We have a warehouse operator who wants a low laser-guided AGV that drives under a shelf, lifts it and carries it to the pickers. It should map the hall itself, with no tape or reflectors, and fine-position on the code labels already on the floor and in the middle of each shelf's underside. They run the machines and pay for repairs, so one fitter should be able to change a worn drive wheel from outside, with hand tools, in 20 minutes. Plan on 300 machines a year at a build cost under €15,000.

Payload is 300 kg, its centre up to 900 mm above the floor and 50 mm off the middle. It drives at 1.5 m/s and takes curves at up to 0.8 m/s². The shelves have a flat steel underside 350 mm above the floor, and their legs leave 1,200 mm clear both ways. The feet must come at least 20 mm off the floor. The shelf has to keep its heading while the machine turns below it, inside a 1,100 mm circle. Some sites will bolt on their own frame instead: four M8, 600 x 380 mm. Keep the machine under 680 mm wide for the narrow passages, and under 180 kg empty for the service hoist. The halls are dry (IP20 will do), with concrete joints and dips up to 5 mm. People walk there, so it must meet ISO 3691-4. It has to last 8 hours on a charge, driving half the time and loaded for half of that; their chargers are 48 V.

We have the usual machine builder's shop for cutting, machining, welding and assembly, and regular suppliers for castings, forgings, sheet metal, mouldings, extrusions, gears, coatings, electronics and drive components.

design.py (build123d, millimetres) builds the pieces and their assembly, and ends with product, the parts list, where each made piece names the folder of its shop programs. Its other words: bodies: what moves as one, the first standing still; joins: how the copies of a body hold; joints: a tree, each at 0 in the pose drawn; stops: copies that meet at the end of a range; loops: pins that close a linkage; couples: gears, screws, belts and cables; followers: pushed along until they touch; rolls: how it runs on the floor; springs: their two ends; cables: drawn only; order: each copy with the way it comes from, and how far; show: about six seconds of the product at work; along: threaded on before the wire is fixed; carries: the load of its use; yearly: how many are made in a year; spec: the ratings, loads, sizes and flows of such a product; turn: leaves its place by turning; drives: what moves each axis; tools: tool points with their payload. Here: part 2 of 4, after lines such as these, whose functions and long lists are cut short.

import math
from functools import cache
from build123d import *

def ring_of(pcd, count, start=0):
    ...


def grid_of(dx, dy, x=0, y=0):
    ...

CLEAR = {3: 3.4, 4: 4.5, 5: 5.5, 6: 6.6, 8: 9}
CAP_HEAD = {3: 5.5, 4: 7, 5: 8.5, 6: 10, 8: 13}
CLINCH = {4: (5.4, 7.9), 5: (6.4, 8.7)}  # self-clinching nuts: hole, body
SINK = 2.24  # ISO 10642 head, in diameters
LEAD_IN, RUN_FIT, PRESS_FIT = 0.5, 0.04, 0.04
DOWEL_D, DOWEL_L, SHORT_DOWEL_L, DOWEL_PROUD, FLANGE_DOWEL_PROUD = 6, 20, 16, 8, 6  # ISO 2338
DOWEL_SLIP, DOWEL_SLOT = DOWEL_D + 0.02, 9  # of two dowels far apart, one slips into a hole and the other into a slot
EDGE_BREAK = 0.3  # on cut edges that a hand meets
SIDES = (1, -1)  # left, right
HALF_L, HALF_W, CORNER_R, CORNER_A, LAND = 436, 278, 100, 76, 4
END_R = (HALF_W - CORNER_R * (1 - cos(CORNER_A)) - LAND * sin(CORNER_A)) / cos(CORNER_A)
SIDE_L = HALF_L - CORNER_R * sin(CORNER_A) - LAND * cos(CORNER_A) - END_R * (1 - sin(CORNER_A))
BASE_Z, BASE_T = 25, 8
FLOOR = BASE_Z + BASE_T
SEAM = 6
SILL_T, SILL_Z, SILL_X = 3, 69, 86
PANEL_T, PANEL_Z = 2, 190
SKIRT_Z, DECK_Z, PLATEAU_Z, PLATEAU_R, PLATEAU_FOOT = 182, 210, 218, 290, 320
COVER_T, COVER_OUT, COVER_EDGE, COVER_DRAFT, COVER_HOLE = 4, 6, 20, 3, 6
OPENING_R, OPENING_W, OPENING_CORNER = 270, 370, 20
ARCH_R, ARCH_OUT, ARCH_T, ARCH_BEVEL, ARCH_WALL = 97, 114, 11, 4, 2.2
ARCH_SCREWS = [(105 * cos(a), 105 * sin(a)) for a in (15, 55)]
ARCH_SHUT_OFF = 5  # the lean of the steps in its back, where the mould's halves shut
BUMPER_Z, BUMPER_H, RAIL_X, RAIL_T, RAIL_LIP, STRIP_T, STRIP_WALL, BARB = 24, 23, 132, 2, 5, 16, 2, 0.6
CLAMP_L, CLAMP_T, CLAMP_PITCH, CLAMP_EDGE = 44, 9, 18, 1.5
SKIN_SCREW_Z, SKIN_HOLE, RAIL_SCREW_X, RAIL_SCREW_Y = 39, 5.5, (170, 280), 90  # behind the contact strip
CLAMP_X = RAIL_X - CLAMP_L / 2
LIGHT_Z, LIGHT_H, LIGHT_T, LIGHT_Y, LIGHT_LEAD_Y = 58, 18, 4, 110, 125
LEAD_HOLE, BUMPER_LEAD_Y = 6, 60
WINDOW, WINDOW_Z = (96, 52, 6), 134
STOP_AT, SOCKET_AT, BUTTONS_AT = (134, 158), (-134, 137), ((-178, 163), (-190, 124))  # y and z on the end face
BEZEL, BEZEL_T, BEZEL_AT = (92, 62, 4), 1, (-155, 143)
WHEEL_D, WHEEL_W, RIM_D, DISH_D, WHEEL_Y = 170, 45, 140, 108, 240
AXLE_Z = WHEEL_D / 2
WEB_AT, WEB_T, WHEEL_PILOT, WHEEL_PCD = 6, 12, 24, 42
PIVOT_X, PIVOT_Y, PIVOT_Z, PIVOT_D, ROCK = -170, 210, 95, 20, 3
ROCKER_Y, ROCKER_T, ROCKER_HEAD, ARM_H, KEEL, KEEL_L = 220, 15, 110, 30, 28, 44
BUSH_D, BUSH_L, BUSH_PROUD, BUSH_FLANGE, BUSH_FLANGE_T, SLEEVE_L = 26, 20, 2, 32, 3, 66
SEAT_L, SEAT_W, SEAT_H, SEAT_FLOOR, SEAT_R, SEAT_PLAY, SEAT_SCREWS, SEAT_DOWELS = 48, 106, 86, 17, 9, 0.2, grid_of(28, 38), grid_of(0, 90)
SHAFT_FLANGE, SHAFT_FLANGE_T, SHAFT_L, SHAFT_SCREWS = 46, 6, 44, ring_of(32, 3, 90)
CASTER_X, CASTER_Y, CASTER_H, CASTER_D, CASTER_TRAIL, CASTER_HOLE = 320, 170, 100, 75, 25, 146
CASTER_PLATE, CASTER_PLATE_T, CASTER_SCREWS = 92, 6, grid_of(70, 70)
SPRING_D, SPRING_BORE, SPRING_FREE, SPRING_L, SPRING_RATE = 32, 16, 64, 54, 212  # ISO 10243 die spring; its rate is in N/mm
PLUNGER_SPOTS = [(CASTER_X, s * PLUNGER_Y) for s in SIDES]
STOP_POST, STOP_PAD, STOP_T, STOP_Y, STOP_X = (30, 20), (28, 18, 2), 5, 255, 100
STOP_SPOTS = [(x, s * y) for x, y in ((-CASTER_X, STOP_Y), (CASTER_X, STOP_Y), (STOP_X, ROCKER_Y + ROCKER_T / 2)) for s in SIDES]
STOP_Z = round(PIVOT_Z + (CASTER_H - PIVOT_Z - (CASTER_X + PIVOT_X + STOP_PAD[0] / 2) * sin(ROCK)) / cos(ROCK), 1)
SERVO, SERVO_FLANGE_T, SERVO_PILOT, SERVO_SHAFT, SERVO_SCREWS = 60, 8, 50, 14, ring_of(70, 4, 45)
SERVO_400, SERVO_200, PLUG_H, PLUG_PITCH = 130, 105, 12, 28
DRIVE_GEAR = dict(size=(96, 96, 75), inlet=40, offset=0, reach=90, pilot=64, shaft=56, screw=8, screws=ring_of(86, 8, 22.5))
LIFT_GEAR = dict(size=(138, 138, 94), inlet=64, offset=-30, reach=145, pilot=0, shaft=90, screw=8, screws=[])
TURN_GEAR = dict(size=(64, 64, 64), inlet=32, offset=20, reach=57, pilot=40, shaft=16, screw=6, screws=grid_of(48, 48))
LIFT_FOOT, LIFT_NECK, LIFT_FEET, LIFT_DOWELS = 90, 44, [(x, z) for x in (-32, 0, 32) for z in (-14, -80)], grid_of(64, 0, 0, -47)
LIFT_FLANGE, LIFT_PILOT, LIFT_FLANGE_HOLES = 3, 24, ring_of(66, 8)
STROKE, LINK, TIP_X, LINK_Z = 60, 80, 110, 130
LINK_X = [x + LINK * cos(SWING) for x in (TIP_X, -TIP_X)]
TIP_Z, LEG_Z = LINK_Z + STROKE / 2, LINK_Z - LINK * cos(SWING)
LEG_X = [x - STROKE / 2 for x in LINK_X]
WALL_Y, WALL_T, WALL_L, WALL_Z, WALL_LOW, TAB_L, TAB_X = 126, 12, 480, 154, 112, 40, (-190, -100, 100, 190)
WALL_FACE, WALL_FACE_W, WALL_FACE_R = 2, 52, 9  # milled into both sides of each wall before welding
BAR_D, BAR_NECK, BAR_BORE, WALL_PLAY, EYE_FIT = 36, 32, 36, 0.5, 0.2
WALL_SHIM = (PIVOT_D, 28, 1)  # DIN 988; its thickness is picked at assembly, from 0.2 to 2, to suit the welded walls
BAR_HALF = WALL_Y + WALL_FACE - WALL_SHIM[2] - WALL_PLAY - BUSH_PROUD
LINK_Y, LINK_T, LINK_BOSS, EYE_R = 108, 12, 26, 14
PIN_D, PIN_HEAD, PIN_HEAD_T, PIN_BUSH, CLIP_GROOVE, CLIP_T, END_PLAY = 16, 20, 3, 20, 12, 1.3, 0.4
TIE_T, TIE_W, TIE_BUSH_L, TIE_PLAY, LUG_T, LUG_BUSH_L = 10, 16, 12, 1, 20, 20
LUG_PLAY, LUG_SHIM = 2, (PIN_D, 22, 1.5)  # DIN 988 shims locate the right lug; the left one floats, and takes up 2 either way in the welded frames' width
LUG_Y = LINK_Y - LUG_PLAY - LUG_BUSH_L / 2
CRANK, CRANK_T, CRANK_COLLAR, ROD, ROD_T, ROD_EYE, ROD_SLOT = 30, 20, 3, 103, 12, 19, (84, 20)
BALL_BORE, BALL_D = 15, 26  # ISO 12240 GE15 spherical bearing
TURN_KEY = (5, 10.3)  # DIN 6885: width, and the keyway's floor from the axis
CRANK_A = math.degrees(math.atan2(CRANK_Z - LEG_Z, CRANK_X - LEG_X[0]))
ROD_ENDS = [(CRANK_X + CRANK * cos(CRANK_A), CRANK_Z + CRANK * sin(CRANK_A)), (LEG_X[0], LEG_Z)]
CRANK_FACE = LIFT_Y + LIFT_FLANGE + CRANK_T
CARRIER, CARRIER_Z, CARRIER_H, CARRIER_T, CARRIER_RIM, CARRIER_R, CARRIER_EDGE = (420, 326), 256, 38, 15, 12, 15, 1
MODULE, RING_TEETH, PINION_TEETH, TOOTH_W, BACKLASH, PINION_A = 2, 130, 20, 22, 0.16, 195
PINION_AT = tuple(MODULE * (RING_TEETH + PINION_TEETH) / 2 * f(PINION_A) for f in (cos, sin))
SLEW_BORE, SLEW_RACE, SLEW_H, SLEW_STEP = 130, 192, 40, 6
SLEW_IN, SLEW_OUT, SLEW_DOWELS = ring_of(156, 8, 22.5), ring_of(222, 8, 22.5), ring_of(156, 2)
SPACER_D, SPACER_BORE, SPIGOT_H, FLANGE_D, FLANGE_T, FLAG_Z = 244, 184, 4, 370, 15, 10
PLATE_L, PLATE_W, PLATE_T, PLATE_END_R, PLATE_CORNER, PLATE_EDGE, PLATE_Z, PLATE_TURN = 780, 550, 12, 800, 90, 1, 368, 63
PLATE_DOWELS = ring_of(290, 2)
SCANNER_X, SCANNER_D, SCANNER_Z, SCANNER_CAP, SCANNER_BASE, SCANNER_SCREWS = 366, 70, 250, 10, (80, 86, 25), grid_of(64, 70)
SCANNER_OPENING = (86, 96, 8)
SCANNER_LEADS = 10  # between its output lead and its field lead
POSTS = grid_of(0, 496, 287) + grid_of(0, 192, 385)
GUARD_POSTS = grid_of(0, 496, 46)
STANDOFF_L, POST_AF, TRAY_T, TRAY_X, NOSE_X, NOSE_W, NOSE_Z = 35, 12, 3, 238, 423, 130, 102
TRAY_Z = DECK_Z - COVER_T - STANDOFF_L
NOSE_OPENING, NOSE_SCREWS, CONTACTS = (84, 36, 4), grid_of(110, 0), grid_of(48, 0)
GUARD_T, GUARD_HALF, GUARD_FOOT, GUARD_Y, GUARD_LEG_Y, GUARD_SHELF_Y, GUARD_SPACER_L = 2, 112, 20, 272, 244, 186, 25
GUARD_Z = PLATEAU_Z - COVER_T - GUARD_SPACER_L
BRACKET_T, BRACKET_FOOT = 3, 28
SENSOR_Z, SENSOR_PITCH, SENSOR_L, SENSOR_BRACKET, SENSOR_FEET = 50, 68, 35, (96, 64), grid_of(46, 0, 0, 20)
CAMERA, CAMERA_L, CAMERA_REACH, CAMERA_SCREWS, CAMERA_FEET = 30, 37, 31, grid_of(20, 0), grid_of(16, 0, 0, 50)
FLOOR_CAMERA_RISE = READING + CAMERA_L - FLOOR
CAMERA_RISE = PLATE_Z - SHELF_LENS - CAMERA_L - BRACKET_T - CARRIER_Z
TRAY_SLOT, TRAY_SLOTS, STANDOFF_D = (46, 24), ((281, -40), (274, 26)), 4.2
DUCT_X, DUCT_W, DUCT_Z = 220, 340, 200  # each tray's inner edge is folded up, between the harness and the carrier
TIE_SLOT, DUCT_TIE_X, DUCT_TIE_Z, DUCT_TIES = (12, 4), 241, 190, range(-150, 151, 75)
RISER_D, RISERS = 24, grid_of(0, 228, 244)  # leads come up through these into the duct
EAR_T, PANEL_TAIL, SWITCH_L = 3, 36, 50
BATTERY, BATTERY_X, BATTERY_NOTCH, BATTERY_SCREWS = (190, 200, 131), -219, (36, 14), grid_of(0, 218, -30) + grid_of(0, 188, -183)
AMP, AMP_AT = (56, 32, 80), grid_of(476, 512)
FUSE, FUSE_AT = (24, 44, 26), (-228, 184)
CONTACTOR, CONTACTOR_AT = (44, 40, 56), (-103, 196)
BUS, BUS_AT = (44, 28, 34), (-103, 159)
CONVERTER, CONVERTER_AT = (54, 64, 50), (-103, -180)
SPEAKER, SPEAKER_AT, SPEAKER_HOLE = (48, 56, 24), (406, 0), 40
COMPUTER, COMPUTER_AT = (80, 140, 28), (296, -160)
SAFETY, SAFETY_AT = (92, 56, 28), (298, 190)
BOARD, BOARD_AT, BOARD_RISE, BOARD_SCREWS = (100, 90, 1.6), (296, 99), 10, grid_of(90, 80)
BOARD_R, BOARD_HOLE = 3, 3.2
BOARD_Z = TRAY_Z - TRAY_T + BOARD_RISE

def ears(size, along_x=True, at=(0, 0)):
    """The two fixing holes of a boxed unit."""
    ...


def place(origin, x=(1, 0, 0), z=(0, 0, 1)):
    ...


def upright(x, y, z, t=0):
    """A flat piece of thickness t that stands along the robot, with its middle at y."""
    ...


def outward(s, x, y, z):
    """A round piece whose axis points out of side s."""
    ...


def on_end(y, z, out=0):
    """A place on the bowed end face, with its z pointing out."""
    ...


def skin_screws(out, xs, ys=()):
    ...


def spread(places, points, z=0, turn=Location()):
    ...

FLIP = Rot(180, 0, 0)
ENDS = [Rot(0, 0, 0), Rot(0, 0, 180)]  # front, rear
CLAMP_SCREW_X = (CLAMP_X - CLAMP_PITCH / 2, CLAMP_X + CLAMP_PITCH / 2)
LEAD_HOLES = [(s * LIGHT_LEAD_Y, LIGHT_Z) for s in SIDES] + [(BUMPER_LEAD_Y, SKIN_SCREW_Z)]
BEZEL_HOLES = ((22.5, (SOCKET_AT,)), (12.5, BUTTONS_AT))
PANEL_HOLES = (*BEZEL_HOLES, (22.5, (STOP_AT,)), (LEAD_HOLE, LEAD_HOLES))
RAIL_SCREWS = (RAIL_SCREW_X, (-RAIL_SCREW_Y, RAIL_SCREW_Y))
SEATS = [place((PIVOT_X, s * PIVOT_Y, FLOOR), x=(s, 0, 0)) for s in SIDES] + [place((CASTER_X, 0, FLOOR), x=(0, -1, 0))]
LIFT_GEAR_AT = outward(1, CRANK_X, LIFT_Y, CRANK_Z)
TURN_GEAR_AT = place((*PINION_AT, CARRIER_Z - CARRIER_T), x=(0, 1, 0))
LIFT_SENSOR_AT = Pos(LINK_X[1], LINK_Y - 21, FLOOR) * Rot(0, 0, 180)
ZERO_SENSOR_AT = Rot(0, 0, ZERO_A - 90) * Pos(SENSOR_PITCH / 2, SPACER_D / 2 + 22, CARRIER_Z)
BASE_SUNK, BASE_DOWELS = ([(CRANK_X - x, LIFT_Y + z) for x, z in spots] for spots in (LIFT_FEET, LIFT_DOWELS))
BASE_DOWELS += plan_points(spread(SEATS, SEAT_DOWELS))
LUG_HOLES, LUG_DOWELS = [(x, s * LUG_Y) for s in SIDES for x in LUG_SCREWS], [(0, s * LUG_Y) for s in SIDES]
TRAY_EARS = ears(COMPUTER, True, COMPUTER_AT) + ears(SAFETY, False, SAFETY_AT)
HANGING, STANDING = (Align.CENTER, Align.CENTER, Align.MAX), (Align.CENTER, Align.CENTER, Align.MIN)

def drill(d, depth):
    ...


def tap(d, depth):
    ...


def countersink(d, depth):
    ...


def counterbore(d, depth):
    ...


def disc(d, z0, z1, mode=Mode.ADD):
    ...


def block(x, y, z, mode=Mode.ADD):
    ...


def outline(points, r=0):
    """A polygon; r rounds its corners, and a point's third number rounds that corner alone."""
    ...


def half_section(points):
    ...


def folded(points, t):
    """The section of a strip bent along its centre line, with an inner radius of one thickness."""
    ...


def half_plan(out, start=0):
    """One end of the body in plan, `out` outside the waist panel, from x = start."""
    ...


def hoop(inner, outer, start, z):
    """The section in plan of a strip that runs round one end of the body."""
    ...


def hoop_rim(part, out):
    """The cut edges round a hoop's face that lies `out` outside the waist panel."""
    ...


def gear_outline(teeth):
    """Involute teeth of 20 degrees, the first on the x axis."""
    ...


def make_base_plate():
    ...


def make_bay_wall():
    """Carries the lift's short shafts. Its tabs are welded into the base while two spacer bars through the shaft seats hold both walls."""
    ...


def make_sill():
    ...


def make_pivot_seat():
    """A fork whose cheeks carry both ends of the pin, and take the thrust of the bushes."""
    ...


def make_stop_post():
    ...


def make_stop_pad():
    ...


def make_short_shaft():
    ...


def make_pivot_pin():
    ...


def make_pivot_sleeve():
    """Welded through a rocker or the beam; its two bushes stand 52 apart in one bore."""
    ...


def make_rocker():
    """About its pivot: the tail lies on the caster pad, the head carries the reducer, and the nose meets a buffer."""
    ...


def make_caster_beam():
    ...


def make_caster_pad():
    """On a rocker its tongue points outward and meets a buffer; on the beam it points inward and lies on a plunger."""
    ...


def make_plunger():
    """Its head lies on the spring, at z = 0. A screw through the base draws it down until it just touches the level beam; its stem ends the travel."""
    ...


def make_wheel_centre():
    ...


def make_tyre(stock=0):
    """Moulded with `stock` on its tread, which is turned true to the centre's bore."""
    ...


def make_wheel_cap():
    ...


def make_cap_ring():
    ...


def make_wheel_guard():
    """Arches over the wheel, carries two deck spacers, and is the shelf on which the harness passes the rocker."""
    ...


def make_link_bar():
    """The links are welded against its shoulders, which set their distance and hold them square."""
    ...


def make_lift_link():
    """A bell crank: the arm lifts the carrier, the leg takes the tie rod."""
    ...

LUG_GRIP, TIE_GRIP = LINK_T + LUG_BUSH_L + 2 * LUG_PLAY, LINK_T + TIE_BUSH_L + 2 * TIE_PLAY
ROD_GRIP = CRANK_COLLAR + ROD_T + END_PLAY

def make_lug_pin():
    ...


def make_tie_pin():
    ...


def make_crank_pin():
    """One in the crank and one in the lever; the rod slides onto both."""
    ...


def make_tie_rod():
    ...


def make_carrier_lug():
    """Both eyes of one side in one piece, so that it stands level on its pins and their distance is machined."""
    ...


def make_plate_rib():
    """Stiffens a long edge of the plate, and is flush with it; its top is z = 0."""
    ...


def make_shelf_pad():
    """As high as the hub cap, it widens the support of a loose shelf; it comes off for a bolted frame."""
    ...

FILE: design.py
# ---------------------------------------------------------------- shell
def deck_tier(inset, foot, top, edge):
    """A block of the body's plan with a drafted skirt and a rolled edge."""
    with BuildPart(mode=Mode.PRIVATE) as p:
        extrude(Pos(0, 0, foot) * half_plan(COVER_OUT - inset, -60), top - inset - foot)
        draft(p.faces().filter_by(lambda f: abs(f.normal_at().Z) < 0.1 and f.center().X > 0), Plane.XY.offset(SKIRT_Z), COVER_DRAFT)
        fillet(p.edges().group_by(Axis.Z)[-1].filter_by(lambda e: e.center().X > 0), edge - inset)
    return p.part


def deck_form(inset, start, foot):
    """The solid under one deck cover: the deck, and the plateau round the lift."""
    top, low, ramp = PLATEAU_Z - inset, DECK_Z - inset, PLATEAU_FOOT - PLATEAU_R
    with BuildPart(mode=Mode.PRIVATE) as p:
        add(deck_tier(inset, foot, PLATEAU_Z, COVER_EDGE + PLATEAU_Z - DECK_Z - 0.5))
        revolve(half_section([(0, foot), (PLATEAU_FOOT + 3 * ramp, foot), (PLATEAU_FOOT + 3 * ramp, 4 * low - 3 * top), (PLATEAU_R - ramp, 2 * top - low), (0, 2 * top - low)]), Axis.Z, mode=Mode.INTERSECT)
        add(deck_tier(inset, foot, DECK_Z, COVER_EDGE))
        split(bisect_by=Plane.YZ.offset(start))
    return p.part


def deck_opening():
    with BuildSketch(mode=Mode.PRIVATE) as s:
        Circle(OPENING_R)
        Rectangle(3 * OPENING_R, OPENING_W, mode=Mode.INTERSECT)
        fillet([v for v in s.vertices() if abs(v.Y) > 1], OPENING_CORNER)
    return s.sketch


def make_deck_cover():
    with BuildPart() as p:
        add(deck_form(0, SEAM / 2, SKIRT_Z))
        add(deck_form(COVER_T, 0, SKIRT_Z - 2), mode=Mode.SUBTRACT)
        with BuildSketch(Plane.XY.offset(SKIRT_Z)):
            add(deck_opening())
            with Locations((SCANNER_X, 0)):
                RectangleRounded(*SCANNER_OPENING)
            with Locations(*POSTS, *GUARD_POSTS):
                Circle(COVER_HOLE / 2)
        extrude(amount=PLATEAU_Z, mode=Mode.SUBTRACT)
    return p.part


def make_waist_panel():
    """The same at both ends."""
    with BuildPart() as p:
        extrude(hoop(-PANEL_T, 0, SEAM / 2, FLOOR), PANEL_Z - FLOOR)
        with Locations(upright(0, 0, AXLE_Z)):
            Cylinder(ARCH_R, 3 * HALF_W, mode=Mode.SUBTRACT)
        block((0, SILL_X), (-2 * HALF_W, 2 * HALF_W), (0, AXLE_Z), Mode.SUBTRACT)
        with BuildSketch(Plane(on_end(0, WINDOW_Z, 1))):
            RectangleRounded(*WINDOW)
        extrude(amount=-10, mode=Mode.SUBTRACT)
        chamfer(hoop_rim(p.part, 0), EDGE_BREAK)
        for d, spots in PANEL_HOLES:
            with Locations(*[on_end(y, z, 1) for y, z in spots]):
                drill(d, PANEL_T + 2)
        with Locations(*skin_screws(1, RAIL_SCREWS[0] + CLAMP_SCREW_X, RAIL_SCREWS[1])):
            drill(CLINCH[4][0], PANEL_T + 2)
        with Locations(*[outward(s, x, HALF_W, AXLE_Z + z) for s in SIDES for x, z in ARCH_SCREWS]):
            drill(CLEAR[3], PANEL_T)
    return p.part


def make_bezel():
    """The plate behind socket and push buttons, bowed to the panel; they clamp it."""
    with BuildPart() as p:
        with BuildSketch():
            RectangleRounded(*BEZEL)
        extrude(amount=3 * BEZEL_T, both=True)
        with Locations(upright(0, 0, -END_R)):
            Cylinder(END_R + BEZEL_T, 2 * BEZEL[1], mode=Mode.INTERSECT)
            Cylinder(END_R, 2 * BEZEL[1], mode=Mode.SUBTRACT)
        for d, spots in BEZEL_HOLES:
            with Locations(*[on_end(*BEZEL_AT).inverse() * on_end(y, z, BEZEL_T + 1) for y, z in spots]):
                drill(d, BEZEL_T + 2)
    return p.part


def arch_form(inset=0):
    """The solid under the skin of half a wheel arch, with 1 degree of draft; inset, it is the hollow, whose corners are rounded by half the wall."""
    low, high, top, lean, edge = ARCH_R + inset, ARCH_OUT - inset, ARCH_T - inset, 0.2, 1
    knee, shoulder = ARCH_OUT - 2 * ARCH_BEVEL, top - 3 + 0.4 * inset  # the wall stays even under the bevel
    lip = [(low + lean, top)] if inset else [(low + lean + edge, top), (low + lean, top - edge)]
    left, foot, far = SEAM / 2 + inset, BUMPER_Z + BUMPER_H + 0.5 - AXLE_Z + inset, ARCH_OUT + 5
    with BuildPart(mode=Mode.PRIVATE) as p:
        revolve(half_section([(low, 0), (high, 0), (high - lean, shoulder), (knee, top), *lip]), Axis.Z)
        extrude(outline([(left, foot), (far, foot), (far, far), (left, far)]), ARCH_T + 1, taper=1, mode=Mode.INTERSECT)
        if inset:
            fillet(p.edges().filter_by(lambda e: e.center().Z > 1), inset / 2)
    return p.part


def arch_steps():
    """The room that the sill and the cover's skirt take from the arch's back; the mould parts along it."""
    far, sill, skirt, step = 1.5 * ARCH_OUT, SILL_Z + 0.8 - AXLE_Z, SKIRT_Z - 1.4 - AXLE_Z, 30
    with BuildPart(mode=Mode.PRIVATE) as p:
        extrude(outline([(0, sill), (0, -far), (far, -far), (far, sill)]), SILL_T + 0.4, taper=ARCH_SHUT_OFF)
        extrude(outline([(-step, far), (-step, ARCH_R - 10), (step, ARCH_R - 10), (step, skirt), (far, skirt), (far, far)]), COVER_OUT + 0.8, taper=ARCH_SHUT_OFF)
    return p.part


def make_arch_right():
    """About the axle, its hollow back on z = 0; it laps over the sill and the cover's skirt."""
    with BuildPart() as p:
        add(arch_form())
        add(arch_form(ARCH_WALL), mode=Mode.SUBTRACT)
        with BuildSketch():
            with Locations(*ARCH_SCREWS):
                Circle(2.9)  # bosses
        extrude(amount=ARCH_T - ARCH_WALL + 0.5, taper=-1)
        fillet(p.edges(Select.NEW), ARCH_WALL / 4)
        add(arch_steps(), mode=Mode.SUBTRACT)
        with Locations(*ARCH_SCREWS):
            Cone(1.22, 1.12, 9.2, align=STANDING, mode=Mode.SUBTRACT)
    return p.part


def make_arch_left():
    with BuildPart() as p:
        add(make_arch_right())
        mirror(about=Plane.YZ, mode=Mode.REPLACE)
    return p.part


# Sections of rail and strip, out from the sill and up from the bumper's foot
LIP_Z, FOOT_T, BARB_L = BUMPER_H - RAIL_T, 1.5, 1.5
LOW_HOOK = [(RAIL_T, FOOT_T), (RAIL_LIP - BARB_L, FOOT_T), (RAIL_LIP - BARB_L, FOOT_T + BARB)]
TOP_HOOK = [(RAIL_LIP - BARB_L, LIP_Z - BARB), (RAIL_LIP - BARB_L, LIP_Z), (RAIL_T, LIP_Z)]
RAIL_SECTION = [(0, 0), (RAIL_LIP, 0), (RAIL_LIP, FOOT_T - 0.2), *LOW_HOOK[::-1], *TOP_HOOK[::-1], (RAIL_LIP, LIP_Z + 0.2), (RAIL_LIP, BUMPER_H), (0, BUMPER_H)]


def along_bumper(section, short=0):
    """A section swept round one end of the sill, to `short` of the clamps."""
    start = RAIL_X + short
    path = [edge for edge in (Pos(0, 0, BUMPER_Z) * half_plan(SILL_T, start)).edges() if edge.center().X > start + 1]
    with BuildPart(mode=Mode.PRIVATE) as p:
        sweep(Plane((start, -HALF_W - SILL_T, BUMPER_Z), x_dir=(0, -1, 0), z_dir=(-1, 0, 0)) * outline(section), Wire(path))
    return p.part


def make_bumper_rail():
    """The contact strip clips in behind its barbs, and peels out to free the screws."""
    with BuildPart() as p:
        add(along_bumper(RAIL_SECTION))
        with Locations(*skin_screws(SILL_T + RAIL_T + 1, *RAIL_SCREWS)):
            drill(SKIN_HOLE, RAIL_T + 2)
        with Locations(on_end(*LEAD_HOLES[-1], SILL_T + RAIL_T + 1)):
            drill(SKIN_HOLE, RAIL_T + 2)
    return p.part


def make_end_clamp():
    """Closes the end of the bumper."""
    with BuildPart() as p:
        with BuildSketch():
            RectangleRounded(CLAMP_L, BUMPER_H, 3)
        extrude(amount=CLAMP_T)
        chamfer(p.edges().group_by(Axis.Z)[-1], CLAMP_EDGE)
        with Locations(*spread(Location(), grid_of(CLAMP_PITCH, 0, 0, SKIN_SCREW_Z - BUMPER_Z - BUMPER_H / 2), CLAMP_T)):
            countersink(4, CLAMP_T)
    return p.part


# ---------------------------------------------------------------- trays and brackets
def tray_outline(lip, nose):
    half = [(lip, DUCT_W / 2), (TRAY_X, DUCT_W / 2, 4), (TRAY_X, 260, 8), (305, 260, 15), (362, 205, 15), (362, 104, 8), (398, 104, 8), (398, NOSE_W / 2, 4), (nose, NOSE_W / 2)]
    return outline(half + [(q[0], -q[1], *q[2:]) for q in half[::-1]])


def tray_openings():
    """Cable ways, and a slot for each tie of the duct."""
    with BuildSketch(mode=Mode.PRIVATE) as s:
        with Locations(*TRAY_SLOTS):
            SlotOverall(*TRAY_SLOT)
        with Locations(*RISERS):
            Circle(RISER_D / 2)
        with Locations(*[(DUCT_TIE_X, y) for y in DUCT_TIES]):
            SlotOverall(*TIE_SLOT, rotation=90)
    return s.sketch


def make_end_tray():
    """Carries the scanner, a board, a safety controller and a computer; its nose hangs behind the panel's window, and its lip is the wall of the cable duct."""
    t, mid = TRAY_T, TRAY_Z - TRAY_T / 2
    with BuildPart() as p:
        extrude(Pos(0, 0, TRAY_Z - t) * tray_outline(DUCT_X + 3 * t, NOSE_X - 3 * t), t)
        extrude(Plane.XZ * folded([(NOSE_X - 4 * t, mid), (NOSE_X - t / 2, mid), (NOSE_X - t / 2, NOSE_Z)], t), NOSE_W / 2, both=True)
        extrude(Plane.XZ * folded([(DUCT_X + 4 * t, mid), (DUCT_X + t / 2, mid), (DUCT_X + t / 2, DUCT_Z)], t), DUCT_W / 2, both=True)
        with BuildSketch(Plane.YZ.offset(DUCT_X)):
            with Locations(*[(y, DUCT_TIE_Z) for y in DUCT_TIES]):
                SlotOverall(*TIE_SLOT)
        extrude(amount=t, mode=Mode.SUBTRACT)
        with BuildSketch(Plane(NOSE_AT)):
            RectangleRounded(*NOSE_OPENING)
            with Locations(*NOSE_SCREWS):
                Circle(CLINCH[4][0] / 2)
        extrude(amount=-t, mode=Mode.SUBTRACT)
        extrude(Pos(0, 0, TRAY_Z) * tray_openings(), -t, mode=Mode.SUBTRACT)
        for d, spots in ((CLEAR[5], POSTS), (CLINCH[4][0], [(SCANNER_X + x, y) for x, y in SCANNER_SCREWS]), (CLINCH[5][0], TRAY_EARS),
                         (STANDOFF_D, [(BOARD_AT[0] + x, BOARD_AT[1] + y) for x, y in BOARD_SCREWS])):
            with Locations(*spread(Location(), spots, TRAY_Z)):
                drill(d, t)
    return p.part


NOSE_AT = place((NOSE_X, 0, WINDOW_Z), x=(0, 1, 0), z=(1, 0, 0))
POST_L = TRAY_Z - TRAY_T - FLOOR


def make_tray_post():
    with BuildPart() as p:
        with BuildSketch():
            RegularPolygon(POST_AF / 2, 6, major_radius=False)
        extrude(amount=POST_L)
        with Locations(Pos(0, 0, POST_L), FLIP):
            tap(5, 12)
    return p.part


def make_sensor_bracket():
    t, (width, high) = BRACKET_T, SENSOR_BRACKET
    with BuildPart() as p:
        extrude(Plane.YZ * folded([(BRACKET_FOOT, t / 2), (t / 2, t / 2), (t / 2, high)], t), width / 2, both=True)
        with Locations(*spread(Location(), SENSOR_FEET, t)):
            drill(CLEAR[5], t)
        with Locations(*[outward(1, s * SENSOR_PITCH / 2, t, SENSOR_Z) for s in SIDES]):
            drill(12, t)
    return p.part


def camera_stand(rise):
    t, reach = BRACKET_T, CAMERA_REACH + BRACKET_T / 2
    with BuildPart(mode=Mode.PRIVATE) as p:
        extrude(Plane.YZ * folded([(CAMERA_REACH + BRACKET_FOOT - 2, t / 2), (reach, t / 2), (reach, rise + t / 2), (-CAMERA / 2 + 2, rise + t / 2)], t), CAMERA / 2, both=True)
        with Locations(*spread(Location(), CAMERA_FEET, t)):
            drill(CLEAR[5], t)
        with Locations(*spread(Location(), CAMERA_SCREWS, rise + t)):
            drill(CLEAR[3], t)
    return p.part


def make_camera_bracket():
    return camera_stand(CAMERA_RISE)


def make_floor_camera_bracket():
    return camera_stand(FLOOR_CAMERA_RISE)


def make_board():
    with BuildPart() as p:
        with BuildSketch():
            RectangleRounded(*BOARD[:2], BOARD_R)
            with Locations(*BOARD_SCREWS):
                Circle(BOARD_HOLE / 2, mode=Mode.SUBTRACT)
        extrude(amount=BOARD[2])
    return p.part


def make_servo_case(length):
    """A 60 mm servo with brake and encoder; its flange is z = 0."""
    with BuildPart() as p:
        with BuildSketch():
            RectangleRounded(SERVO, SERVO, 3)
            with Locations(*SERVO_SCREWS):
                Circle(CLEAR[5] / 2, mode=Mode.SUBTRACT)
        extrude(amount=-SERVO_FLANGE_T)
        with BuildSketch(Plane.XY.offset(-SERVO_FLANGE_T)):
            Rectangle(SERVO, SERVO)
            with GridLocations(SERVO, SERVO, 2, 2):
                RectangleRounded(21, 21, 4, mode=Mode.SUBTRACT)
        extrude(amount=SERVO_FLANGE_T + 20 - length)
        disc(SERVO - 4, -length, 20 - length)
        disc(SERVO_PILOT, 0, 3)
        for k in range(2):  # encoder plug, and the plug for power and brake
            z = 10 - length + k * PLUG_PITCH
            block((-9, 9), (SERVO / 2 - 5, SERVO / 2 + PLUG_H), (z - 8, z + 8))
        disc(SERVO_SHAFT + 0.2, -16, 3, Mode.SUBTRACT)
        disc(33, 49.8 - length, -15.8, Mode.SUBTRACT)
    return p.part


def make_servo_rotor(length):
    with BuildPart() as p:
        disc(32, 50 - length, -16)
        disc(SERVO_SHAFT, -16, 30)
        block((0, SERVO_SHAFT / 2 + 2), (-2.5, 2.5), (8, 30))  # key
    return p.part


def inlet_of(gear):
    """The face that takes the servo, with z pointing into the reducer."""
    return place((gear["reach"], gear["offset"], -gear["inlet"]), x=(0, 1, 0), z=(-1, 0, 0))


def wheel_d(gear):
    return gear["size"][1] - 30


def inlet_depth(gear):
    return gear["reach"] - math.sqrt((wheel_d(gear) / 2 + 0.4) ** 2 - max(abs(gear["offset"]) - 6, 0) ** 2)


def gear_train(gear, neck, neck_length):
    """The servo's neck on a reducer's case, and the room for its shafts."""
    mid = -gear["inlet"]
    with Locations(inlet_of(gear)):
        disc(neck, 12, neck_length)
        block((-SERVO / 2, SERVO / 2), (-SERVO / 2, SERVO / 2), (0, 12))
        disc(SERVO_PILOT + RUN_FIT, 0, 4, Mode.SUBTRACT)
        disc(20, 4, 6, Mode.SUBTRACT)
        disc(26.4, 5.8, 34.2, Mode.SUBTRACT)
        disc(12.4, 34, inlet_depth(gear) + 4, Mode.SUBTRACT)
        with Locations(*spread(Location(), SERVO_SCREWS, 0, FLIP)):
            drill(5, 11)
    disc(gear["shaft"] + 0.2, mid, 9, Mode.SUBTRACT)
    disc(wheel_d(gear) + 0.6, mid - 8.2, mid + 8.2, Mode.SUBTRACT)


def make_reducer_case(gear):
    """A right-angle reducer; its mounting face is z = 0 and its input lies along x."""
    length, width, depth = gear["size"]
    with BuildPart() as p:
        with BuildSketch():
            with Locations((0, gear["offset"] / 2)):
                RectangleRounded(length, width + gear["offset"], 5)
        extrude(amount=-depth)
        disc(gear["pilot"] - RUN_FIT, 0, 8)
        gear_train(gear, SERVO + 2, gear["reach"] - length / 2 + 1)
        with Locations(*gear["screws"]):
            drill(gear["screw"], 18)
    return p.part


def under_lift_foot(spots):
    return [place((x, -LIFT_GEAR["size"][1] / 2, z), z=(0, -1, 0)) for x, z in spots]


def make_lift_case():
    """A strain wave unit of size 32 behind a hypoid stage, on a foot."""
    d, _, depth = LIFT_GEAR["size"]
    with BuildPart() as p:
        disc(d, -depth, 0)
        block((-LIFT_FOOT / 2, LIFT_FOOT / 2), (-d / 2, 0), (-depth, 0))
        gear_train(LIFT_GEAR, LIFT_NECK, LIFT_GEAR["reach"] - LIFT_FOOT / 2 + 5)
        with Locations(*under_lift_foot(LIFT_FEET)):
            drill(8, 16)
        with Locations(*under_lift_foot(LIFT_DOWELS)):
            drill(DOWEL_SLIP, 10)
    return p.part


def make_reducer_input(gear):
    with BuildPart() as p:
        disc(26, 6, 34)
        disc(12, 33, max(inlet_depth(gear), 34.1))
        disc(SERVO_SHAFT, 6, 31, Mode.SUBTRACT)
        block((0, SERVO_SHAFT / 2 + 2.3), (-2.5, 2.5), (6, 31), Mode.SUBTRACT)
    return p.part


FLANGE_OUT = WHEEL_Y + WEB_AT - ROCKER_Y
PINION_OUT = CARRIER_T + SLEW_STEP


def make_drive_output():
    gear = DRIVE_GEAR
    with BuildPart() as p:
        disc(wheel_d(gear), -gear["inlet"] - 8, -gear["inlet"] + 8)
        disc(gear["shaft"], -gear["inlet"], FLANGE_OUT)
        disc(WHEEL_PILOT - RUN_FIT, FLANGE_OUT, FLANGE_OUT + 6)
        with Locations(*spread(Location(), ring_of(WHEEL_PCD, 6), FLANGE_OUT)):
            drill(8, 17)
    return p.part


def make_lift_output():
    gear = LIFT_GEAR
    with BuildPart() as p:
        disc(wheel_d(gear), -gear["inlet"] - 8, -gear["inlet"] + 8)
        disc(gear["shaft"], -gear["inlet"], LIFT_FLANGE)
        disc(LIFT_PILOT - RUN_FIT, LIFT_FLANGE, LIFT_FLANGE + 6)
        with Locations(*spread(Location(), LIFT_FLANGE_HOLES, LIFT_FLANGE)):
            drill(8, 17)
    return p.part


def make_turn_output():
    gear, top = TURN_GEAR, PINION_OUT + TOOTH_W - 0.5
    with BuildPart() as p:
        disc(wheel_d(gear), -gear["inlet"] - 8, -gear["inlet"] + 8)
        disc(gear["shaft"] - 0.01, -gear["inlet"], top)
        disc(gear["shaft"] + 8, 9, PINION_OUT)
        block((0, TURN_KEY[1] - 0.3), (-TURN_KEY[0] / 2, TURN_KEY[0] / 2), (PINION_OUT + 1, top - 1))
        with Locations((0, 0, top)):
            drill(6, 17)
    return p.part


def race_line(gap):
    """The parting of the slewing ring's two rings, round its row of balls."""
    r, z = SLEW_RACE / 2 + gap, SLEW_H / 2
    return [(r, z - 6), (r + 6, z), (r, z + 6)]


def make_slewing_inner():
    r, top = SLEW_RACE / 2 - 0.2, SLEW_H - SLEW_STEP
    with BuildPart() as p:
        revolve(half_section([(SLEW_BORE / 2, 0), (r, 0), *race_line(-0.2), (r, top), (SLEW_BORE / 2, top)]), Axis.Z)
        with Locations(*spread(Location(), SLEW_IN, top)):
            counterbore(8, top)
        with Locations(*spread(Location(), SLEW_DOWELS, 0, FLIP)):
            drill(DOWEL_D, DOWEL_L - DOWEL_PROUD)
    return p.part


def make_slewing_outer():
    with BuildPart() as p:
        extrude(Pos(0, 0, SLEW_STEP) * gear_outline(RING_TEETH), TOOTH_W)
        disc(SPACER_D + 2, SLEW_STEP + TOOTH_W, SLEW_H)
        revolve(half_section([(0, 0), (SLEW_RACE / 2, 0), *race_line(0), (SLEW_RACE / 2, SLEW_H), (0, SLEW_H)]), Axis.Z, mode=Mode.SUBTRACT)
        with Locations(*spread(Location(), SLEW_OUT, SLEW_H)):
            drill(8, 18)
    return p.part


CASTER_AXLE = (-CASTER_TRAIL, 0, CASTER_D / 2 - CASTER_H)


def make_caster_plate():
    with BuildPart() as p:
        with BuildSketch():
            RectangleRounded(CASTER_PLATE, CASTER_PLATE, 8)
            with Locations(*CASTER_SCREWS):
                Circle(CLEAR[8] / 2, mode=Mode.SUBTRACT)
        extrude(amount=-CASTER_PLATE_T)
        disc(66, -14.5, -CASTER_PLATE_T)
        disc(20, -20, -14.5)
        disc(30, -22, -20)
    return p.part


def make_caster_fork():
    with BuildPart() as p:
        disc(66, -23, -14.6)
        cheek = outline([(-19, -22), (19, -22), (CASTER_AXLE[0] + 8, CASTER_AXLE[2] - 14, 9), (CASTER_AXLE[0] - 17, CASTER_AXLE[2] - 8, 9)])
        for y in (27, -23):
            extrude(Plane.XZ.offset(-y) * cheek, 4, dir=(0, -1, 0))
        disc(20.1, -23, -14, Mode.SUBTRACT)
        disc(31, -23, -19.9, Mode.SUBTRACT)
        with Locations(upright(CASTER_AXLE[0], 0, CASTER_AXLE[2])):
            Cylinder(6.05, 60, mode=Mode.SUBTRACT)
    return p.part


def make_caster_wheels():
    r = CASTER_D / 2
    half = [(0, 29), (6, 29), (6, 22.8), (12, 22.8), (12, 19), (r - 9, 19), (r - 9, 22), (r, 22, 3), (r, 2, 3), (12, 2)]
    with BuildPart() as p:
        revolve(half_section(half + [(q[0], -q[1], *q[2:]) for q in half[::-1]]), Axis.Z)
    return p.part


def make_bush(bore, outside, length):
    """Its outside is r7, for a press fit in H7."""
    with BuildPart() as p:
        disc(outside + PRESS_FIT, -length / 2, length / 2)
        chamfer(p.edges().filter_by(GeomType.CIRCLE), 0.4)
        disc(bore, -length, length, Mode.SUBTRACT)
    return p.part


def make_flanged_bush():
    """Its flange stands on z = 0, and takes the thrust."""
    with BuildPart() as p:
        add(Pos(0, 0, BUSH_FLANGE_T - BUSH_L / 2) * make_bush(PIVOT_D, BUSH_D, BUSH_L))
        add(make_ring(PIVOT_D, BUSH_FLANGE, BUSH_FLANGE_T))
    return p.part


def make_ball_outer():
    with BuildPart() as p:
        disc(BALL_D, -4.5, 4.5)
        Sphere(11.03, mode=Mode.SUBTRACT)
    return p.part


def make_ball_inner():
    with BuildPart() as p:
        Sphere(11)
        disc(BALL_D, -ROD_T / 2, ROD_T / 2, Mode.INTERSECT)
        disc(BALL_BORE, -ROD_T, ROD_T, Mode.SUBTRACT)
    return p.part


def make_unit(size, along_x=True, plugs=(), fins=0):
    """A boxed electrical unit with two ears; each plug is a place whose z points out of it."""
    length, width, high = size
    with BuildPart() as p:
        with BuildSketch():
            RectangleRounded(length, width, 3)
        extrude(amount=high)
        with BuildSketch():
            RectangleRounded(*((length + 24, min(width - 8, 30)) if along_x else (min(length - 8, 30), width + 24)), 4)
            with Locations(*ears(size, along_x)):
                Circle(CLEAR[5] / 2, mode=Mode.SUBTRACT)
        extrude(amount=EAR_T)
        for k in range(fins):
            y = (k - (fins - 1) / 2) * 8
            block((-length / 2, length / 2), (y - 2, y + 2), (high - 4, high), Mode.SUBTRACT)
        for plug in plugs:
            with Locations(plug):
                block((-5, 5), (-5, 5), (-1, SOCKET_H))
    return p.part


SOCKET_H = 6
AMP_ROWS = {8: ("48 V link", "torque off", "board", "speed", "brake release"), -8: ("logic link", "motor", "encoder", "48 V", "service")}
AMP_PLUGS = {name: Pos(11 * (k - 2), y, AMP[2]) for y, row in AMP_ROWS.items() for k, name in enumerate(row)}
FUSE_PLUGS = [Pos(0, y, FUSE[2]) for y in (-13, 13)]
CONTACTOR_PLUGS = [Pos(x, y, CONTACTOR[2]) for x, y in grid_of(26, 24)]
BUS_PLUGS = [Pos(x, y, BUS[2]) for y in (-7, 7) for x in (-14, 0, 14)]
CONVERTER_PLUGS = [Pos(x, y, CONVERTER[2]) for x, y in ((-15, 15), (-15, -5), (15, 5))]
SAFETY_ROWS = {(1, 7): {"stop": -20, "release": -7, "reset": 6, "bumper": 19}, (1, 20): {"scanner": -20, "fields": -7},
               (-1, 7): {"far brake release": -22, "far speed": -11, "far torque off": 0, "near torque off": 22}, (-1, 20): {"supply": -22, "link": 11, "contactor": 22}}
SAFETY_PLUGS = {name: place((s * SAFETY[0] / 2, y, z), x=(0, 1, 0), z=(s, 0, 0)) for (s, z), row in SAFETY_ROWS.items() for name, y in row.items()}
SAFETY_PLUGS |= {name: outward(1, x, SAFETY[1] / 2, 13) for name, x in (("near speed", -38), ("near brake release", -26))}
SPEAKER_PLUGS = [Pos(0, 15, SPEAKER[2])]
COMPUTER_PLUGS = [outward(1, x, COMPUTER[1] / 2, 14) for x in (-30, -15, 15)] + [place((s * COMPUTER[0] / 2, y, 14), x=(0, 1, 0), z=(s, 0, 0)) for s, y in ((1, 50), (-1, 52), (-1, 40), (-1, -30))]

BATTERY_PLUGS = [outward(s, x, BATTERY[1] / 2, z) for s, x, z in ((1, -54, 117), (1, -42, 91), (-1, -17, 117), (-1, -76, 117), (-1, -98, 101))]


def make_battery():
    """Its front face is x = 0, and its rear corners clear the tray posts. It lies behind the carrier's sweep, so it comes out with the lift down and dead, once plate, rear cover and tray are off.

    4.8 litres: the 78 cells lie across it in two banks of 8 x 5 places at 22.5, which take 180 x 156 x 113; protection and terminals lie beside them.
    """
    length, width, high = BATTERY
    step, narrow = BATTERY_NOTCH[0] - length, width / 2 - BATTERY_NOTCH[1]
    half = [(0, width / 2), (step, width / 2), (step, narrow), (-length, narrow)]
    with BuildPart() as p:
        extrude(outline(half + [(x, -y) for x, y in half[::-1]], 4), high)
        with BuildSketch():
            with Locations(*BATTERY_SCREWS):
                RectangleRounded(14, 24, 1)
        extrude(amount=EAR_T)
        with Locations(*spread(Location(), BATTERY_SCREWS, EAR_T)):
            drill(CLEAR[5], EAR_T)
        block((-length / 2 - 25, -length / 2 + 25), (-55, 55), (high - 12, high), Mode.SUBTRACT)
        block((-length / 2 - 9, -length / 2 + 9), (-56, 56), (high - 3, high))  # strap handle
        with Locations(*BATTERY_PLUGS):
            block((-5, 5), (-5, 5), (-1, SOCKET_H))
    return p.part


def make_precharge_resistor():
    """Bridges the contactor's main terminals."""
    with BuildPart() as p:
        block((-8, 8), (-16, 16), (0, 14))
    return p.part


def make_scanner_base():
    with BuildPart() as p:
        with BuildSketch():
            RectangleRounded(*SCANNER_BASE[:2], 6)
            with Locations(*SCANNER_SCREWS):
                Circle(CLEAR[4] / 2, mode=Mode.SUBTRACT)
        extrude(amount=SCANNER_BASE[2])
        block((-6, 6), (-SCANNER_BASE[1] / 2 - SOCKET_H, 0), (8, 20))  # Ethernet
        block((-SCANNER_LEADS, SCANNER_LEADS), (0, SCANNER_BASE[1] / 2 + SOCKET_H), (8, 20))  # the two safety outputs, and the field inputs
    return p.part


def make_scanner_window():
    with BuildPart() as p:
        disc(SCANNER_D, SCANNER_BASE[2], SCANNER_Z - SCANNER_CAP - TRAY_Z)
    return p.part


def make_scanner_cap():
    with BuildPart() as p:
        disc(SCANNER_D, SCANNER_Z - SCANNER_CAP - TRAY_Z, SCANNER_Z - TRAY_Z)
        fillet(p.edges().group_by(Axis.Z)[-1], 3)
    return p.part


def nose_plate(t):
    with BuildPart(mode=Mode.PRIVATE) as p:
        with BuildSketch():
            RectangleRounded(NOSE_W - 6, WINDOW[1] + 6, 4)
        extrude(amount=t)
        with Locations(*spread(Location(), NOSE_SCREWS, t)):
            countersink(4, t)
    return p.part


def make_depth_camera():
    with BuildPart() as p:
        add(nose_plate(7))
        block((-39, 39), (-15, 15), (-28, 0))
        with Locations(*[(x, 0, 7) for x in (-30, 0, 30)]):
            drill(14, 1)
    return p.part


def make_charge_block():
    with BuildPart() as p:
        add(nose_plate(7))
        block((-36, 36), (-12, 12), (-11, 0))
        with Locations(*spread(Location(), CONTACTS, 7)):
            drill(8, 14)
    return p.part


def make_charge_contact():
    with BuildPart() as p:
        with BuildSketch():
            RectangleRounded(36, 40, 4)
        extrude(amount=2)
        disc(8, -14, 0)
    return p.part


def make_code_camera():
    with BuildPart() as p:
        block((-CAMERA / 2, CAMERA / 2), (-CAMERA / 2, CAMERA / 2), (0, 26))
        disc(20, 26, CAMERA_L)
        with Locations(*spread(Location(), CAMERA_SCREWS, 0, FLIP)):
            drill(3, 7)
    return p.part


def make_ring_light():
    with BuildPart() as p:
        disc(50, 30, 35)
        disc(20, 30, 35, Mode.SUBTRACT)
    return p.part


def make_sensor():
    """M12 x 1 inductive sensor; its sensing face is z = 0."""
    with BuildPart() as p:
        disc(12, 0, SENSOR_L - 5)
        disc(9, SENSOR_L - 5, SENSOR_L)
    return p.part


def make_panel_head(kind):
    """A 22 mm panel fitting; stop button and socket carry their terminals on a tail."""
    head = {"stop": [(15, 0), (15, 5), (10, 5), (10, 9), (20, 9, 1), (20, 19, 5), (0, 21)], "socket": [(21, 0), (21, 4), (17, 4), (17, 10, 2), (0, 10)],
            "switch": [(20, 0), (20, 4), (13, 4), (12, 16, 2), (0, 16)]}[kind]
    tail = [(0, -14)] if kind == "switch" else [(0, -PANEL_TAIL), (10, -PANEL_TAIL), (10, -14)]
    with BuildPart() as p:
        revolve(half_section([*tail, (11, -14), (11, 0), *head]), Axis.Z)
    return p.part


def make_main_switch():
    with BuildPart() as p:
        disc(30, -8, 0)
        block((-20, 20), (-20, 20), (-SWITCH_L, -8))
        drill(22, 13)
    return p.part


def make_push_button():
    with BuildPart() as p:
        revolve(half_section([(0, -20), (4.5, -20), (4.5, -14), (6, -14), (6, 0), (8, 0), (7, 2), (5, 2), (5, 3.5), (0, 3.5)]), Axis.Z)
    return p.part


def make_contact_strip():
    """Hollow, and 13 ahead of the rail's lips: it switches after 3 and is shut after 10, of which a stop from the monitored 0.1 m/s needs 7."""
    lip, face, z, w = RAIL_LIP + 0.2, RAIL_T + STRIP_T, SKIN_SCREW_Z - BUMPER_Z, STRIP_WALL
    heads = [(RAIL_T, z + 4.2), (RAIL_T + 2.5, z + 4.2), (RAIL_T + 2.5, z - 4.2), (RAIL_T, z - 4.2)]
    with BuildPart() as p:
        add(along_bumper([*LOW_HOOK, (lip, FOOT_T + BARB), (lip, FOOT_T), (face, FOOT_T, 6), (face, LIP_Z, 6), (lip, LIP_Z), (lip, LIP_Z - BARB), *TOP_HOOK, *heads]))
        add(along_bumper([(RAIL_LIP + 1, FOOT_T + w), (face - w, FOOT_T + w, 6 - w), (face - w, LIP_Z - w, 6 - w), (RAIL_LIP + 1, LIP_Z - w)], w), mode=Mode.SUBTRACT)
    return p.part


def make_grommet():
    with BuildPart() as p:
        revolve(half_section([(1.6, -1.5), (4.5, -1.5), (4.5, 0), (LEAD_HOLE / 2 + 0.02, 0), (LEAD_HOLE / 2 + 0.02, PANEL_T + SILL_T - 0.2), (1.6, PANEL_T + SILL_T - 0.2)]), Axis.Z)
    return p.part


def make_corner_light():
    with BuildPart() as p:
        extrude(hoop(SILL_T, SILL_T + LIGHT_T, SIDE_L - 1, -LIGHT_H / 2), LIGHT_H)
        block((SIDE_L + 6, 2 * HALF_L), (LIGHT_Y, 2 * HALF_W), (-LIGHT_H, LIGHT_H), Mode.INTERSECT)
    return p.part


# ---------------------------------------------------------------- standard parts
def hex_socket(af, top, depth):
    with BuildSketch(Plane.XY.offset(top), mode=Mode.PRIVATE) as s:
        RegularPolygon(af / 2, 6, major_radius=False)
    extrude(s.sketch, -depth, mode=Mode.SUBTRACT)


def shank(d, length):
    return [(0, -length), (d / 2 - 0.1 * d, -length), (d / 2, 0.1 * d - length)]


@cache
def make_cap_screw(d, length):
    r = CAP_HEAD[d] / 2
    with BuildPart() as p:
        revolve(half_section([*shank(d, length), (d / 2, 0), (r, 0), (r, 0.9 * d), (0.9 * r, d), (0, d)]), Axis.Z)
        hex_socket(0.78 * d, d, 0.55 * d)
    return p.part


@cache
def make_sunk_screw(d, length):
    with BuildPart() as p:
        revolve(half_section([*shank(d, length), (d / 2, (1 - SINK) * d / 2), (SINK * d / 2, 0), (0, 0)]), Axis.Z)
        hex_socket(0.62 * d, 0, 0.44 * d)
    return p.part


@cache
def make_button_screw(d, length):
    with BuildPart() as p:
        revolve(half_section([*shank(d, length), (d / 2, 0), (0.95 * d, 0), (0.95 * d, 0.1 * d), (0.75 * d, 0.35 * d), (0.4 * d, 0.55 * d), (0, 0.55 * d)]), Axis.Z)
        hex_socket(0.6 * d, 0.55 * d, 0.35 * d)
    return p.part


def make_tapping_screw():
    with BuildPart() as p:
        revolve(half_section([(0, -9.5), (0.3, -9.5), (1.45, -7.2), (1.45, 0), (2.75, 0), (2.75, 1.4), (1.8, 2.4), (0, 2.4)]), Axis.Z)
    return p.part


def make_dowel(length):
    with BuildPart() as p:
        disc(DOWEL_D + 0.01, 0, length)
        chamfer(p.edges().filter_by(GeomType.CIRCLE), LEAD_IN)
    return p.part


def make_ring(bore, outside, length):
    with BuildPart() as p:
        disc(outside, 0, length)
        disc(bore, 0, length, Mode.SUBTRACT)
    return p.part


@cache
def make_clinch_nut(d):
    with BuildPart() as p:
        add(make_ring(d, CLINCH[d][1], 2))
        add(Pos(0, 0, -0.9) * make_ring(d, CLINCH[d][0], 0.9))
    return p.part


def make_clip():
    with BuildPart() as p:
        add(make_ring(CLIP_GROOVE, 23, CLIP_T))
        extrude(outline([(0, -5), (12, -5.3), (12, 5.3), (0, 5)]), CLIP_T, mode=Mode.SUBTRACT)
    return p.part


def make_hexagon(af, length, bore, depth):
    with BuildPart() as p:
        with BuildSketch():
            RegularPolygon(af / 2, 6, major_radius=False)
        extrude(amount=length)
        with Locations((0, 0, length)):
            drill(bore, depth)
    return p.part


def make_deck_spacer(length):
    with BuildPart() as p:
        add(make_hexagon(10, length, 5, 14))
        disc(5, -10, 0)
    return p.part


# ---------------------------------------------------------------- where the moving groups stand
WHEELS = [outward(s, 0, WHEEL_Y, AXLE_Z) for s in SIDES]
DRIVE_GEARS = [place((0, s * ROCKER_Y, AXLE_Z), z=(0, s, 0)) for s in SIDES]
DRIVE_SERVOS = [place((at * inlet_of(DRIVE_GEAR)).position, x=(0, -1, 0), z=(-1, 0, 0)) for at in DRIVE_GEARS]
LIFT_SERVO = place((LIFT_GEAR_AT * inlet_of(LIFT_GEAR)).position, x=(0, 0, -1), z=(1, 0, 0))
TURN_SERVO = place((TURN_GEAR_AT * inlet_of(TURN_GEAR)).position, x=(-1, 0, 0), z=(0, -1, 0))
CASTERS = [Pos(x, s * CASTER_Y, CASTER_H) for x in (-CASTER_X, CASTER_X) for s in SIDES]
PADS = [at * Rot(0, 0, a) for at, a in zip(CASTERS, (0, 180, 180, 0))]
LINK_SHAFTS = [outward(s, x, WALL_Y + WALL_T - WALL_FACE, LINK_Z) for x in LINK_X for s in SIDES]
SLEEVES = [at * outward(1, 0, 0, PIVOT_Z - FLOOR) for at in SEATS]
SEAT_SHAFTS = [at * Pos(0, 0, SEAT_W / 2) for at in SLEEVES]
LUG_PINS = [outward(s, x, LINK_Y + LINK_T, TIP_Z) for x in (TIP_X, -TIP_X) for s in SIDES]
TIE_PINS = [outward(s, x, LINK_Y + LINK_T, LEG_Z) for x in LEG_X for s in SIDES]
WALL_SHIMS = [outward(s, x, BAR_HALF + BUSH_PROUD + WALL_PLAY / 2, LINK_Z) for x in LINK_X for s in SIDES]
LUG_SHIMS = [upright(x, s * (LUG_BUSH_L + LUG_PLAY) / 2 - LUG_Y, TIP_Z, LUG_SHIM[2]) for s in (-1, 1) for x in (TIP_X, -TIP_X)]
CRANK_AT = LIFT_GEAR_AT * Rot(0, 0, 180 - CRANK_A)
CRANK_PINS = [outward(-1, x, -CRANK_FACE, z) for x, z in ROD_ENDS]
CLIPS = [at * Pos(0, 0, -grip - CLIP_T - 0.025) * Rot(0, 0, -90) for ats, grip in ((LUG_PINS, LUG_GRIP), (TIE_PINS, TIE_GRIP), (CRANK_PINS, ROD_GRIP)) for at in ats]
TABLE = Rot(0, 0, PLATE_TURN)
PLATE_AT = Pos(0, 0, PLATE_Z) * TABLE
PINION_TURN = PINION_A + 180 + 180 / PINION_TEETH + (PINION_A - PLATE_TURN) % (360 / RING_TEETH) * RING_TEETH / PINION_TEETH
PINION_SHAFT = Pos(*PINION_AT, CARRIER_Z - CARRIER_T) * Rot(0, 0, PINION_TURN)
CAMERA_BRACKETS = [Pos(0, 0, FLOOR), Pos(0, 0, CARRIER_Z)]
CAMERAS = [CAMERA_BRACKETS[0] * Pos(0, 0, FLOOR_CAMERA_RISE) * Rot(0, 180, 0), CAMERA_BRACKETS[1] * Pos(0, 0, CAMERA_RISE + BRACKET_T)]
SENSORS = [LIFT_SENSOR_AT * outward(1, s * SENSOR_PITCH / 2, -19, SENSOR_Z) for s in (-1, 1)] + [ZERO_SENSOR_AT * outward(1, -SENSOR_PITCH / 2, -14, SENSOR_Z)]
SENSOR_NUTS = [at * Pos(0, 0, gap + BRACKET_T) for at, gap in zip(SENSORS, (19, 19, 14))]
SCANNERS = [end * Pos(SCANNER_X, 0, TRAY_Z) for end in ENDS]
COMPUTERS = [end * Pos(*COMPUTER_AT, TRAY_Z) for end in ENDS]
BOARDS = [end * Pos(*BOARD_AT, BOARD_Z) for end in ENDS]
SAFETIES = [end * Pos(*SAFETY_AT, TRAY_Z) for end in ENDS]
AMPS = {corner: Pos(*at, FLOOR) * ENDS[at[1] < 0] for corner, at in zip(grid_of(2, 2), AMP_AT)}  # the right drives are turned round, so that the same row of sockets lies outboard on all four
SPACERS, GUARD_SPACERS = spread(ENDS, POSTS, TRAY_Z), spread(ENDS, GUARD_POSTS, GUARD_Z)
SHORT_DOWELS = (spread(Location(), BASE_DOWELS, FLOOR + DOWEL_PROUD, FLIP) + spread(Location(), LUG_DOWELS, CARRIER_Z - CARRIER_T + DOWEL_PROUD, FLIP)
                + spread(PLATE_AT, PLATE_DOWELS, FLANGE_DOWEL_PROUD - PLATE_T, FLIP))
INSIDE = -PANEL_T - 0.14  # where a flat nut bears inside the bowed panel
BUTTONS = [end * on_end(*at, BEZEL_T) for end in ENDS for at in BUTTONS_AT]
GROMMETS = [end * on_end(*at, -PANEL_T - 0.02) for end in ENDS for at in LEAD_HOLES]
PANEL_NUTS = skin_screws(-PANEL_T - 0.01, RAIL_SCREWS[0] + CLAMP_SCREW_X, RAIL_SCREWS[1])
CLAMPS = [end * outward(s, CLAMP_X, HALF_W + SILL_T, BUMPER_Z + BUMPER_H / 2) for end in ENDS for s in SIDES]

if __name__ == "__main__":
    wall, sill, pivot_seat, stop_pad, short_shaft = make_bay_wall(), make_sill(), make_pivot_seat(), make_stop_pad(), make_short_shaft()
    stop_post, pivot_pin, sleeve, bezel = make_stop_post(), make_pivot_pin(), make_pivot_sleeve(), make_bezel()
    rocker, caster_pad, pivot_bush, flanged_bush = make_rocker(), make_caster_pad(), make_bush(PIVOT_D, BUSH_D, BUSH_L), make_flanged_bush()
    caster_plate, caster_fork, caster_wheels = make_caster_plate(), make_caster_fork(), make_caster_wheels()
    wheel_centre, tyre, wheel_cap, cap_ring, guard = make_wheel_centre(), make_tyre(), make_wheel_cap(), make_cap_ring(), make_wheel_guard()
    servo_case, servo_rotor = make_servo_case(SERVO_400), make_servo_rotor(SERVO_400)
    drive_case, drive_input, drive_output = make_reducer_case(DRIVE_GEAR), make_reducer_input(DRIVE_GEAR), make_drive_output()
    link_bar, link, tie_rod, lug = make_link_bar(), make_lift_link(), make_tie_rod(), make_carrier_lug()
    lug_pin, tie_pin, crank_pin, clip, ball, ball_ring = make_lug_pin(), make_tie_pin(), make_crank_pin(), make_clip(), make_ball_inner(), make_ball_outer()
    lug_bush, rod_bush = make_bush(PIN_D, PIN_BUSH, LUG_BUSH_L), make_bush(PIN_D, PIN_BUSH, TIE_BUSH_L)
    wall_shim, lug_shim, spring = make_ring(*WALL_SHIM), make_ring(*LUG_SHIM), make_ring(SPRING_BORE, SPRING_D, SPRING_L)
    plunger, rib, shelf_pad = make_plunger(), make_plate_rib(), make_shelf_pad()
    cover, panel, arch_left, arch_right = make_deck_cover(), make_waist_panel(), make_arch_left(), make_arch_right()
    rail, strip, clamp, light = make_bumper_rail(), make_contact_strip(), make_end_clamp(), make_corner_light()
    spacer, guard_spacer = make_deck_spacer(STANDOFF_L), make_deck_spacer(GUARD_SPACER_L)
    tray, post, board, standoff = make_end_tray(), make_tray_post(), make_board(), make_ring(3, STANDOFF_D, BOARD_RISE)
    scanner_base, scanner_window, scanner_cap = make_scanner_base(), make_scanner_window(), make_scanner_cap()
    camera, ring_light = make_code_camera(), make_ring_light()
    sensor_bracket, sensor, thin_nut = make_sensor_bracket(), make_sensor(), make_hexagon(18, 6, 12, 6)
    amplifier, computer, safety = make_unit(AMP, True, AMP_PLUGS.values()), make_unit(COMPUTER, True, COMPUTER_PLUGS, 15), make_unit(SAFETY, False, SAFETY_PLUGS.values())
    stop_head, ring_nut, button, contact = make_panel_head("stop"), make_ring(22, 30, 5), make_push_button(), make_charge_contact()
    dowel, short_dowel, tapping_screw, grommet = make_dowel(DOWEL_L), make_dowel(SHORT_DOWEL_L), make_tapping_screw(), make_grommet()
    cap, sunk, dome, clinch = make_cap_screw, make_sunk_screw, make_button_screw, make_clinch_nut
    here = Location()
    assembly = Compound(children=[
        Pos(0, 0, BASE_Z) * make_base_plate(),  # Base plate-1
        *[upright(0, s * (WALL_Y + WALL_T / 2), 0, WALL_T) * wall for s in SIDES],  # Bay wall
        *[end * sill for end in ENDS],  # Sill
        *[at * stop_post for at in spread(here, STOP_SPOTS, FLOOR)],  # Stop post
        *[at * stop_pad for at in spread(here, STOP_SPOTS, STOP_Z - STOP_T)],  # Stop pad
        *[at * short_dowel for at in SHORT_DOWELS],  # Short dowel
        *[at * pivot_seat for at in SEATS],  # Pivot seat
        *[at * cap(8, 25) for at in spread(SEATS, SEAT_SCREWS, SEAT_FLOOR)],  # Seat screw
        *[at * sunk(8, 20) for at in spread(here, BASE_SUNK, BASE_Z, FLIP)],  # Base screw
        *[at * short_shaft for at in LINK_SHAFTS],  # Short shaft
        *[at * pivot_pin for at in SEAT_SHAFTS],  # Pivot pin
        *[at * sunk(5, 12) for at in spread(LINK_SHAFTS, SHAFT_SCREWS, SHAFT_FLANGE_T)],  # Shaft screw
        *[at * sunk(5, 16) for at in spread(SEAT_SHAFTS, SHAFT_SCREWS, SHAFT_FLANGE_T)],  # Pivot screw
        *[at * wall_shim for at in WALL_SHIMS],  # Wall shim
        *[upright(x, s * (BAR_HALF + BUSH_PROUD - BUSH_L / 2), LINK_Z) * pivot_bush for x in LINK_X for s in SIDES],  # Pivot bush
        *[at * side * Pos(0, 0, SLEEVE_L / 2) * flanged_bush for at in SLEEVES for side in (here, FLIP)],  # Flanged bush
        *[at * sleeve for at in SLEEVES],  # Pivot sleeve
        *[upright(PIVOT_X, s * (ROCKER_Y + ROCKER_T / 2), PIVOT_Z, ROCKER_T) * rocker for s in SIDES],  # Rocker
        place((CASTER_X - ROCKER_T / 2, 0, PIVOT_Z), x=(0, 1, 0), z=(1, 0, 0)) * make_caster_beam(),  # Caster beam-1
        *[at * caster_pad for at in PADS],  # Caster pad
        *[at * spring for at in spread(here, PLUNGER_SPOTS, FLOOR)],  # Beam spring
        *[at * plunger for at in spread(here, PLUNGER_SPOTS, FLOOR + SPRING_L)],  # Plunger
        *[at * sunk(8, 35) for at in spread(here, PLUNGER_SPOTS, BASE_Z, FLIP)],  # Plunger screw
        *[at * caster_plate for at in CASTERS],  # Caster plate
        *[at * caster_fork for at in CASTERS],  # Caster fork
        *[at * upright(*CASTER_AXLE) * caster_wheels for at in CASTERS],  # Caster wheels
        *[at * cap(8, 14) for at in spread(CASTERS, CASTER_SCREWS, -CASTER_PLATE_T, FLIP)],  # Caster screw
        *[at * drive_case for at in DRIVE_GEARS],  # Drive reducer case
        *[at * drive_input for at in DRIVE_SERVOS],  # Drive reducer input
        *[at * drive_output for at in DRIVE_GEARS],  # Drive reducer output
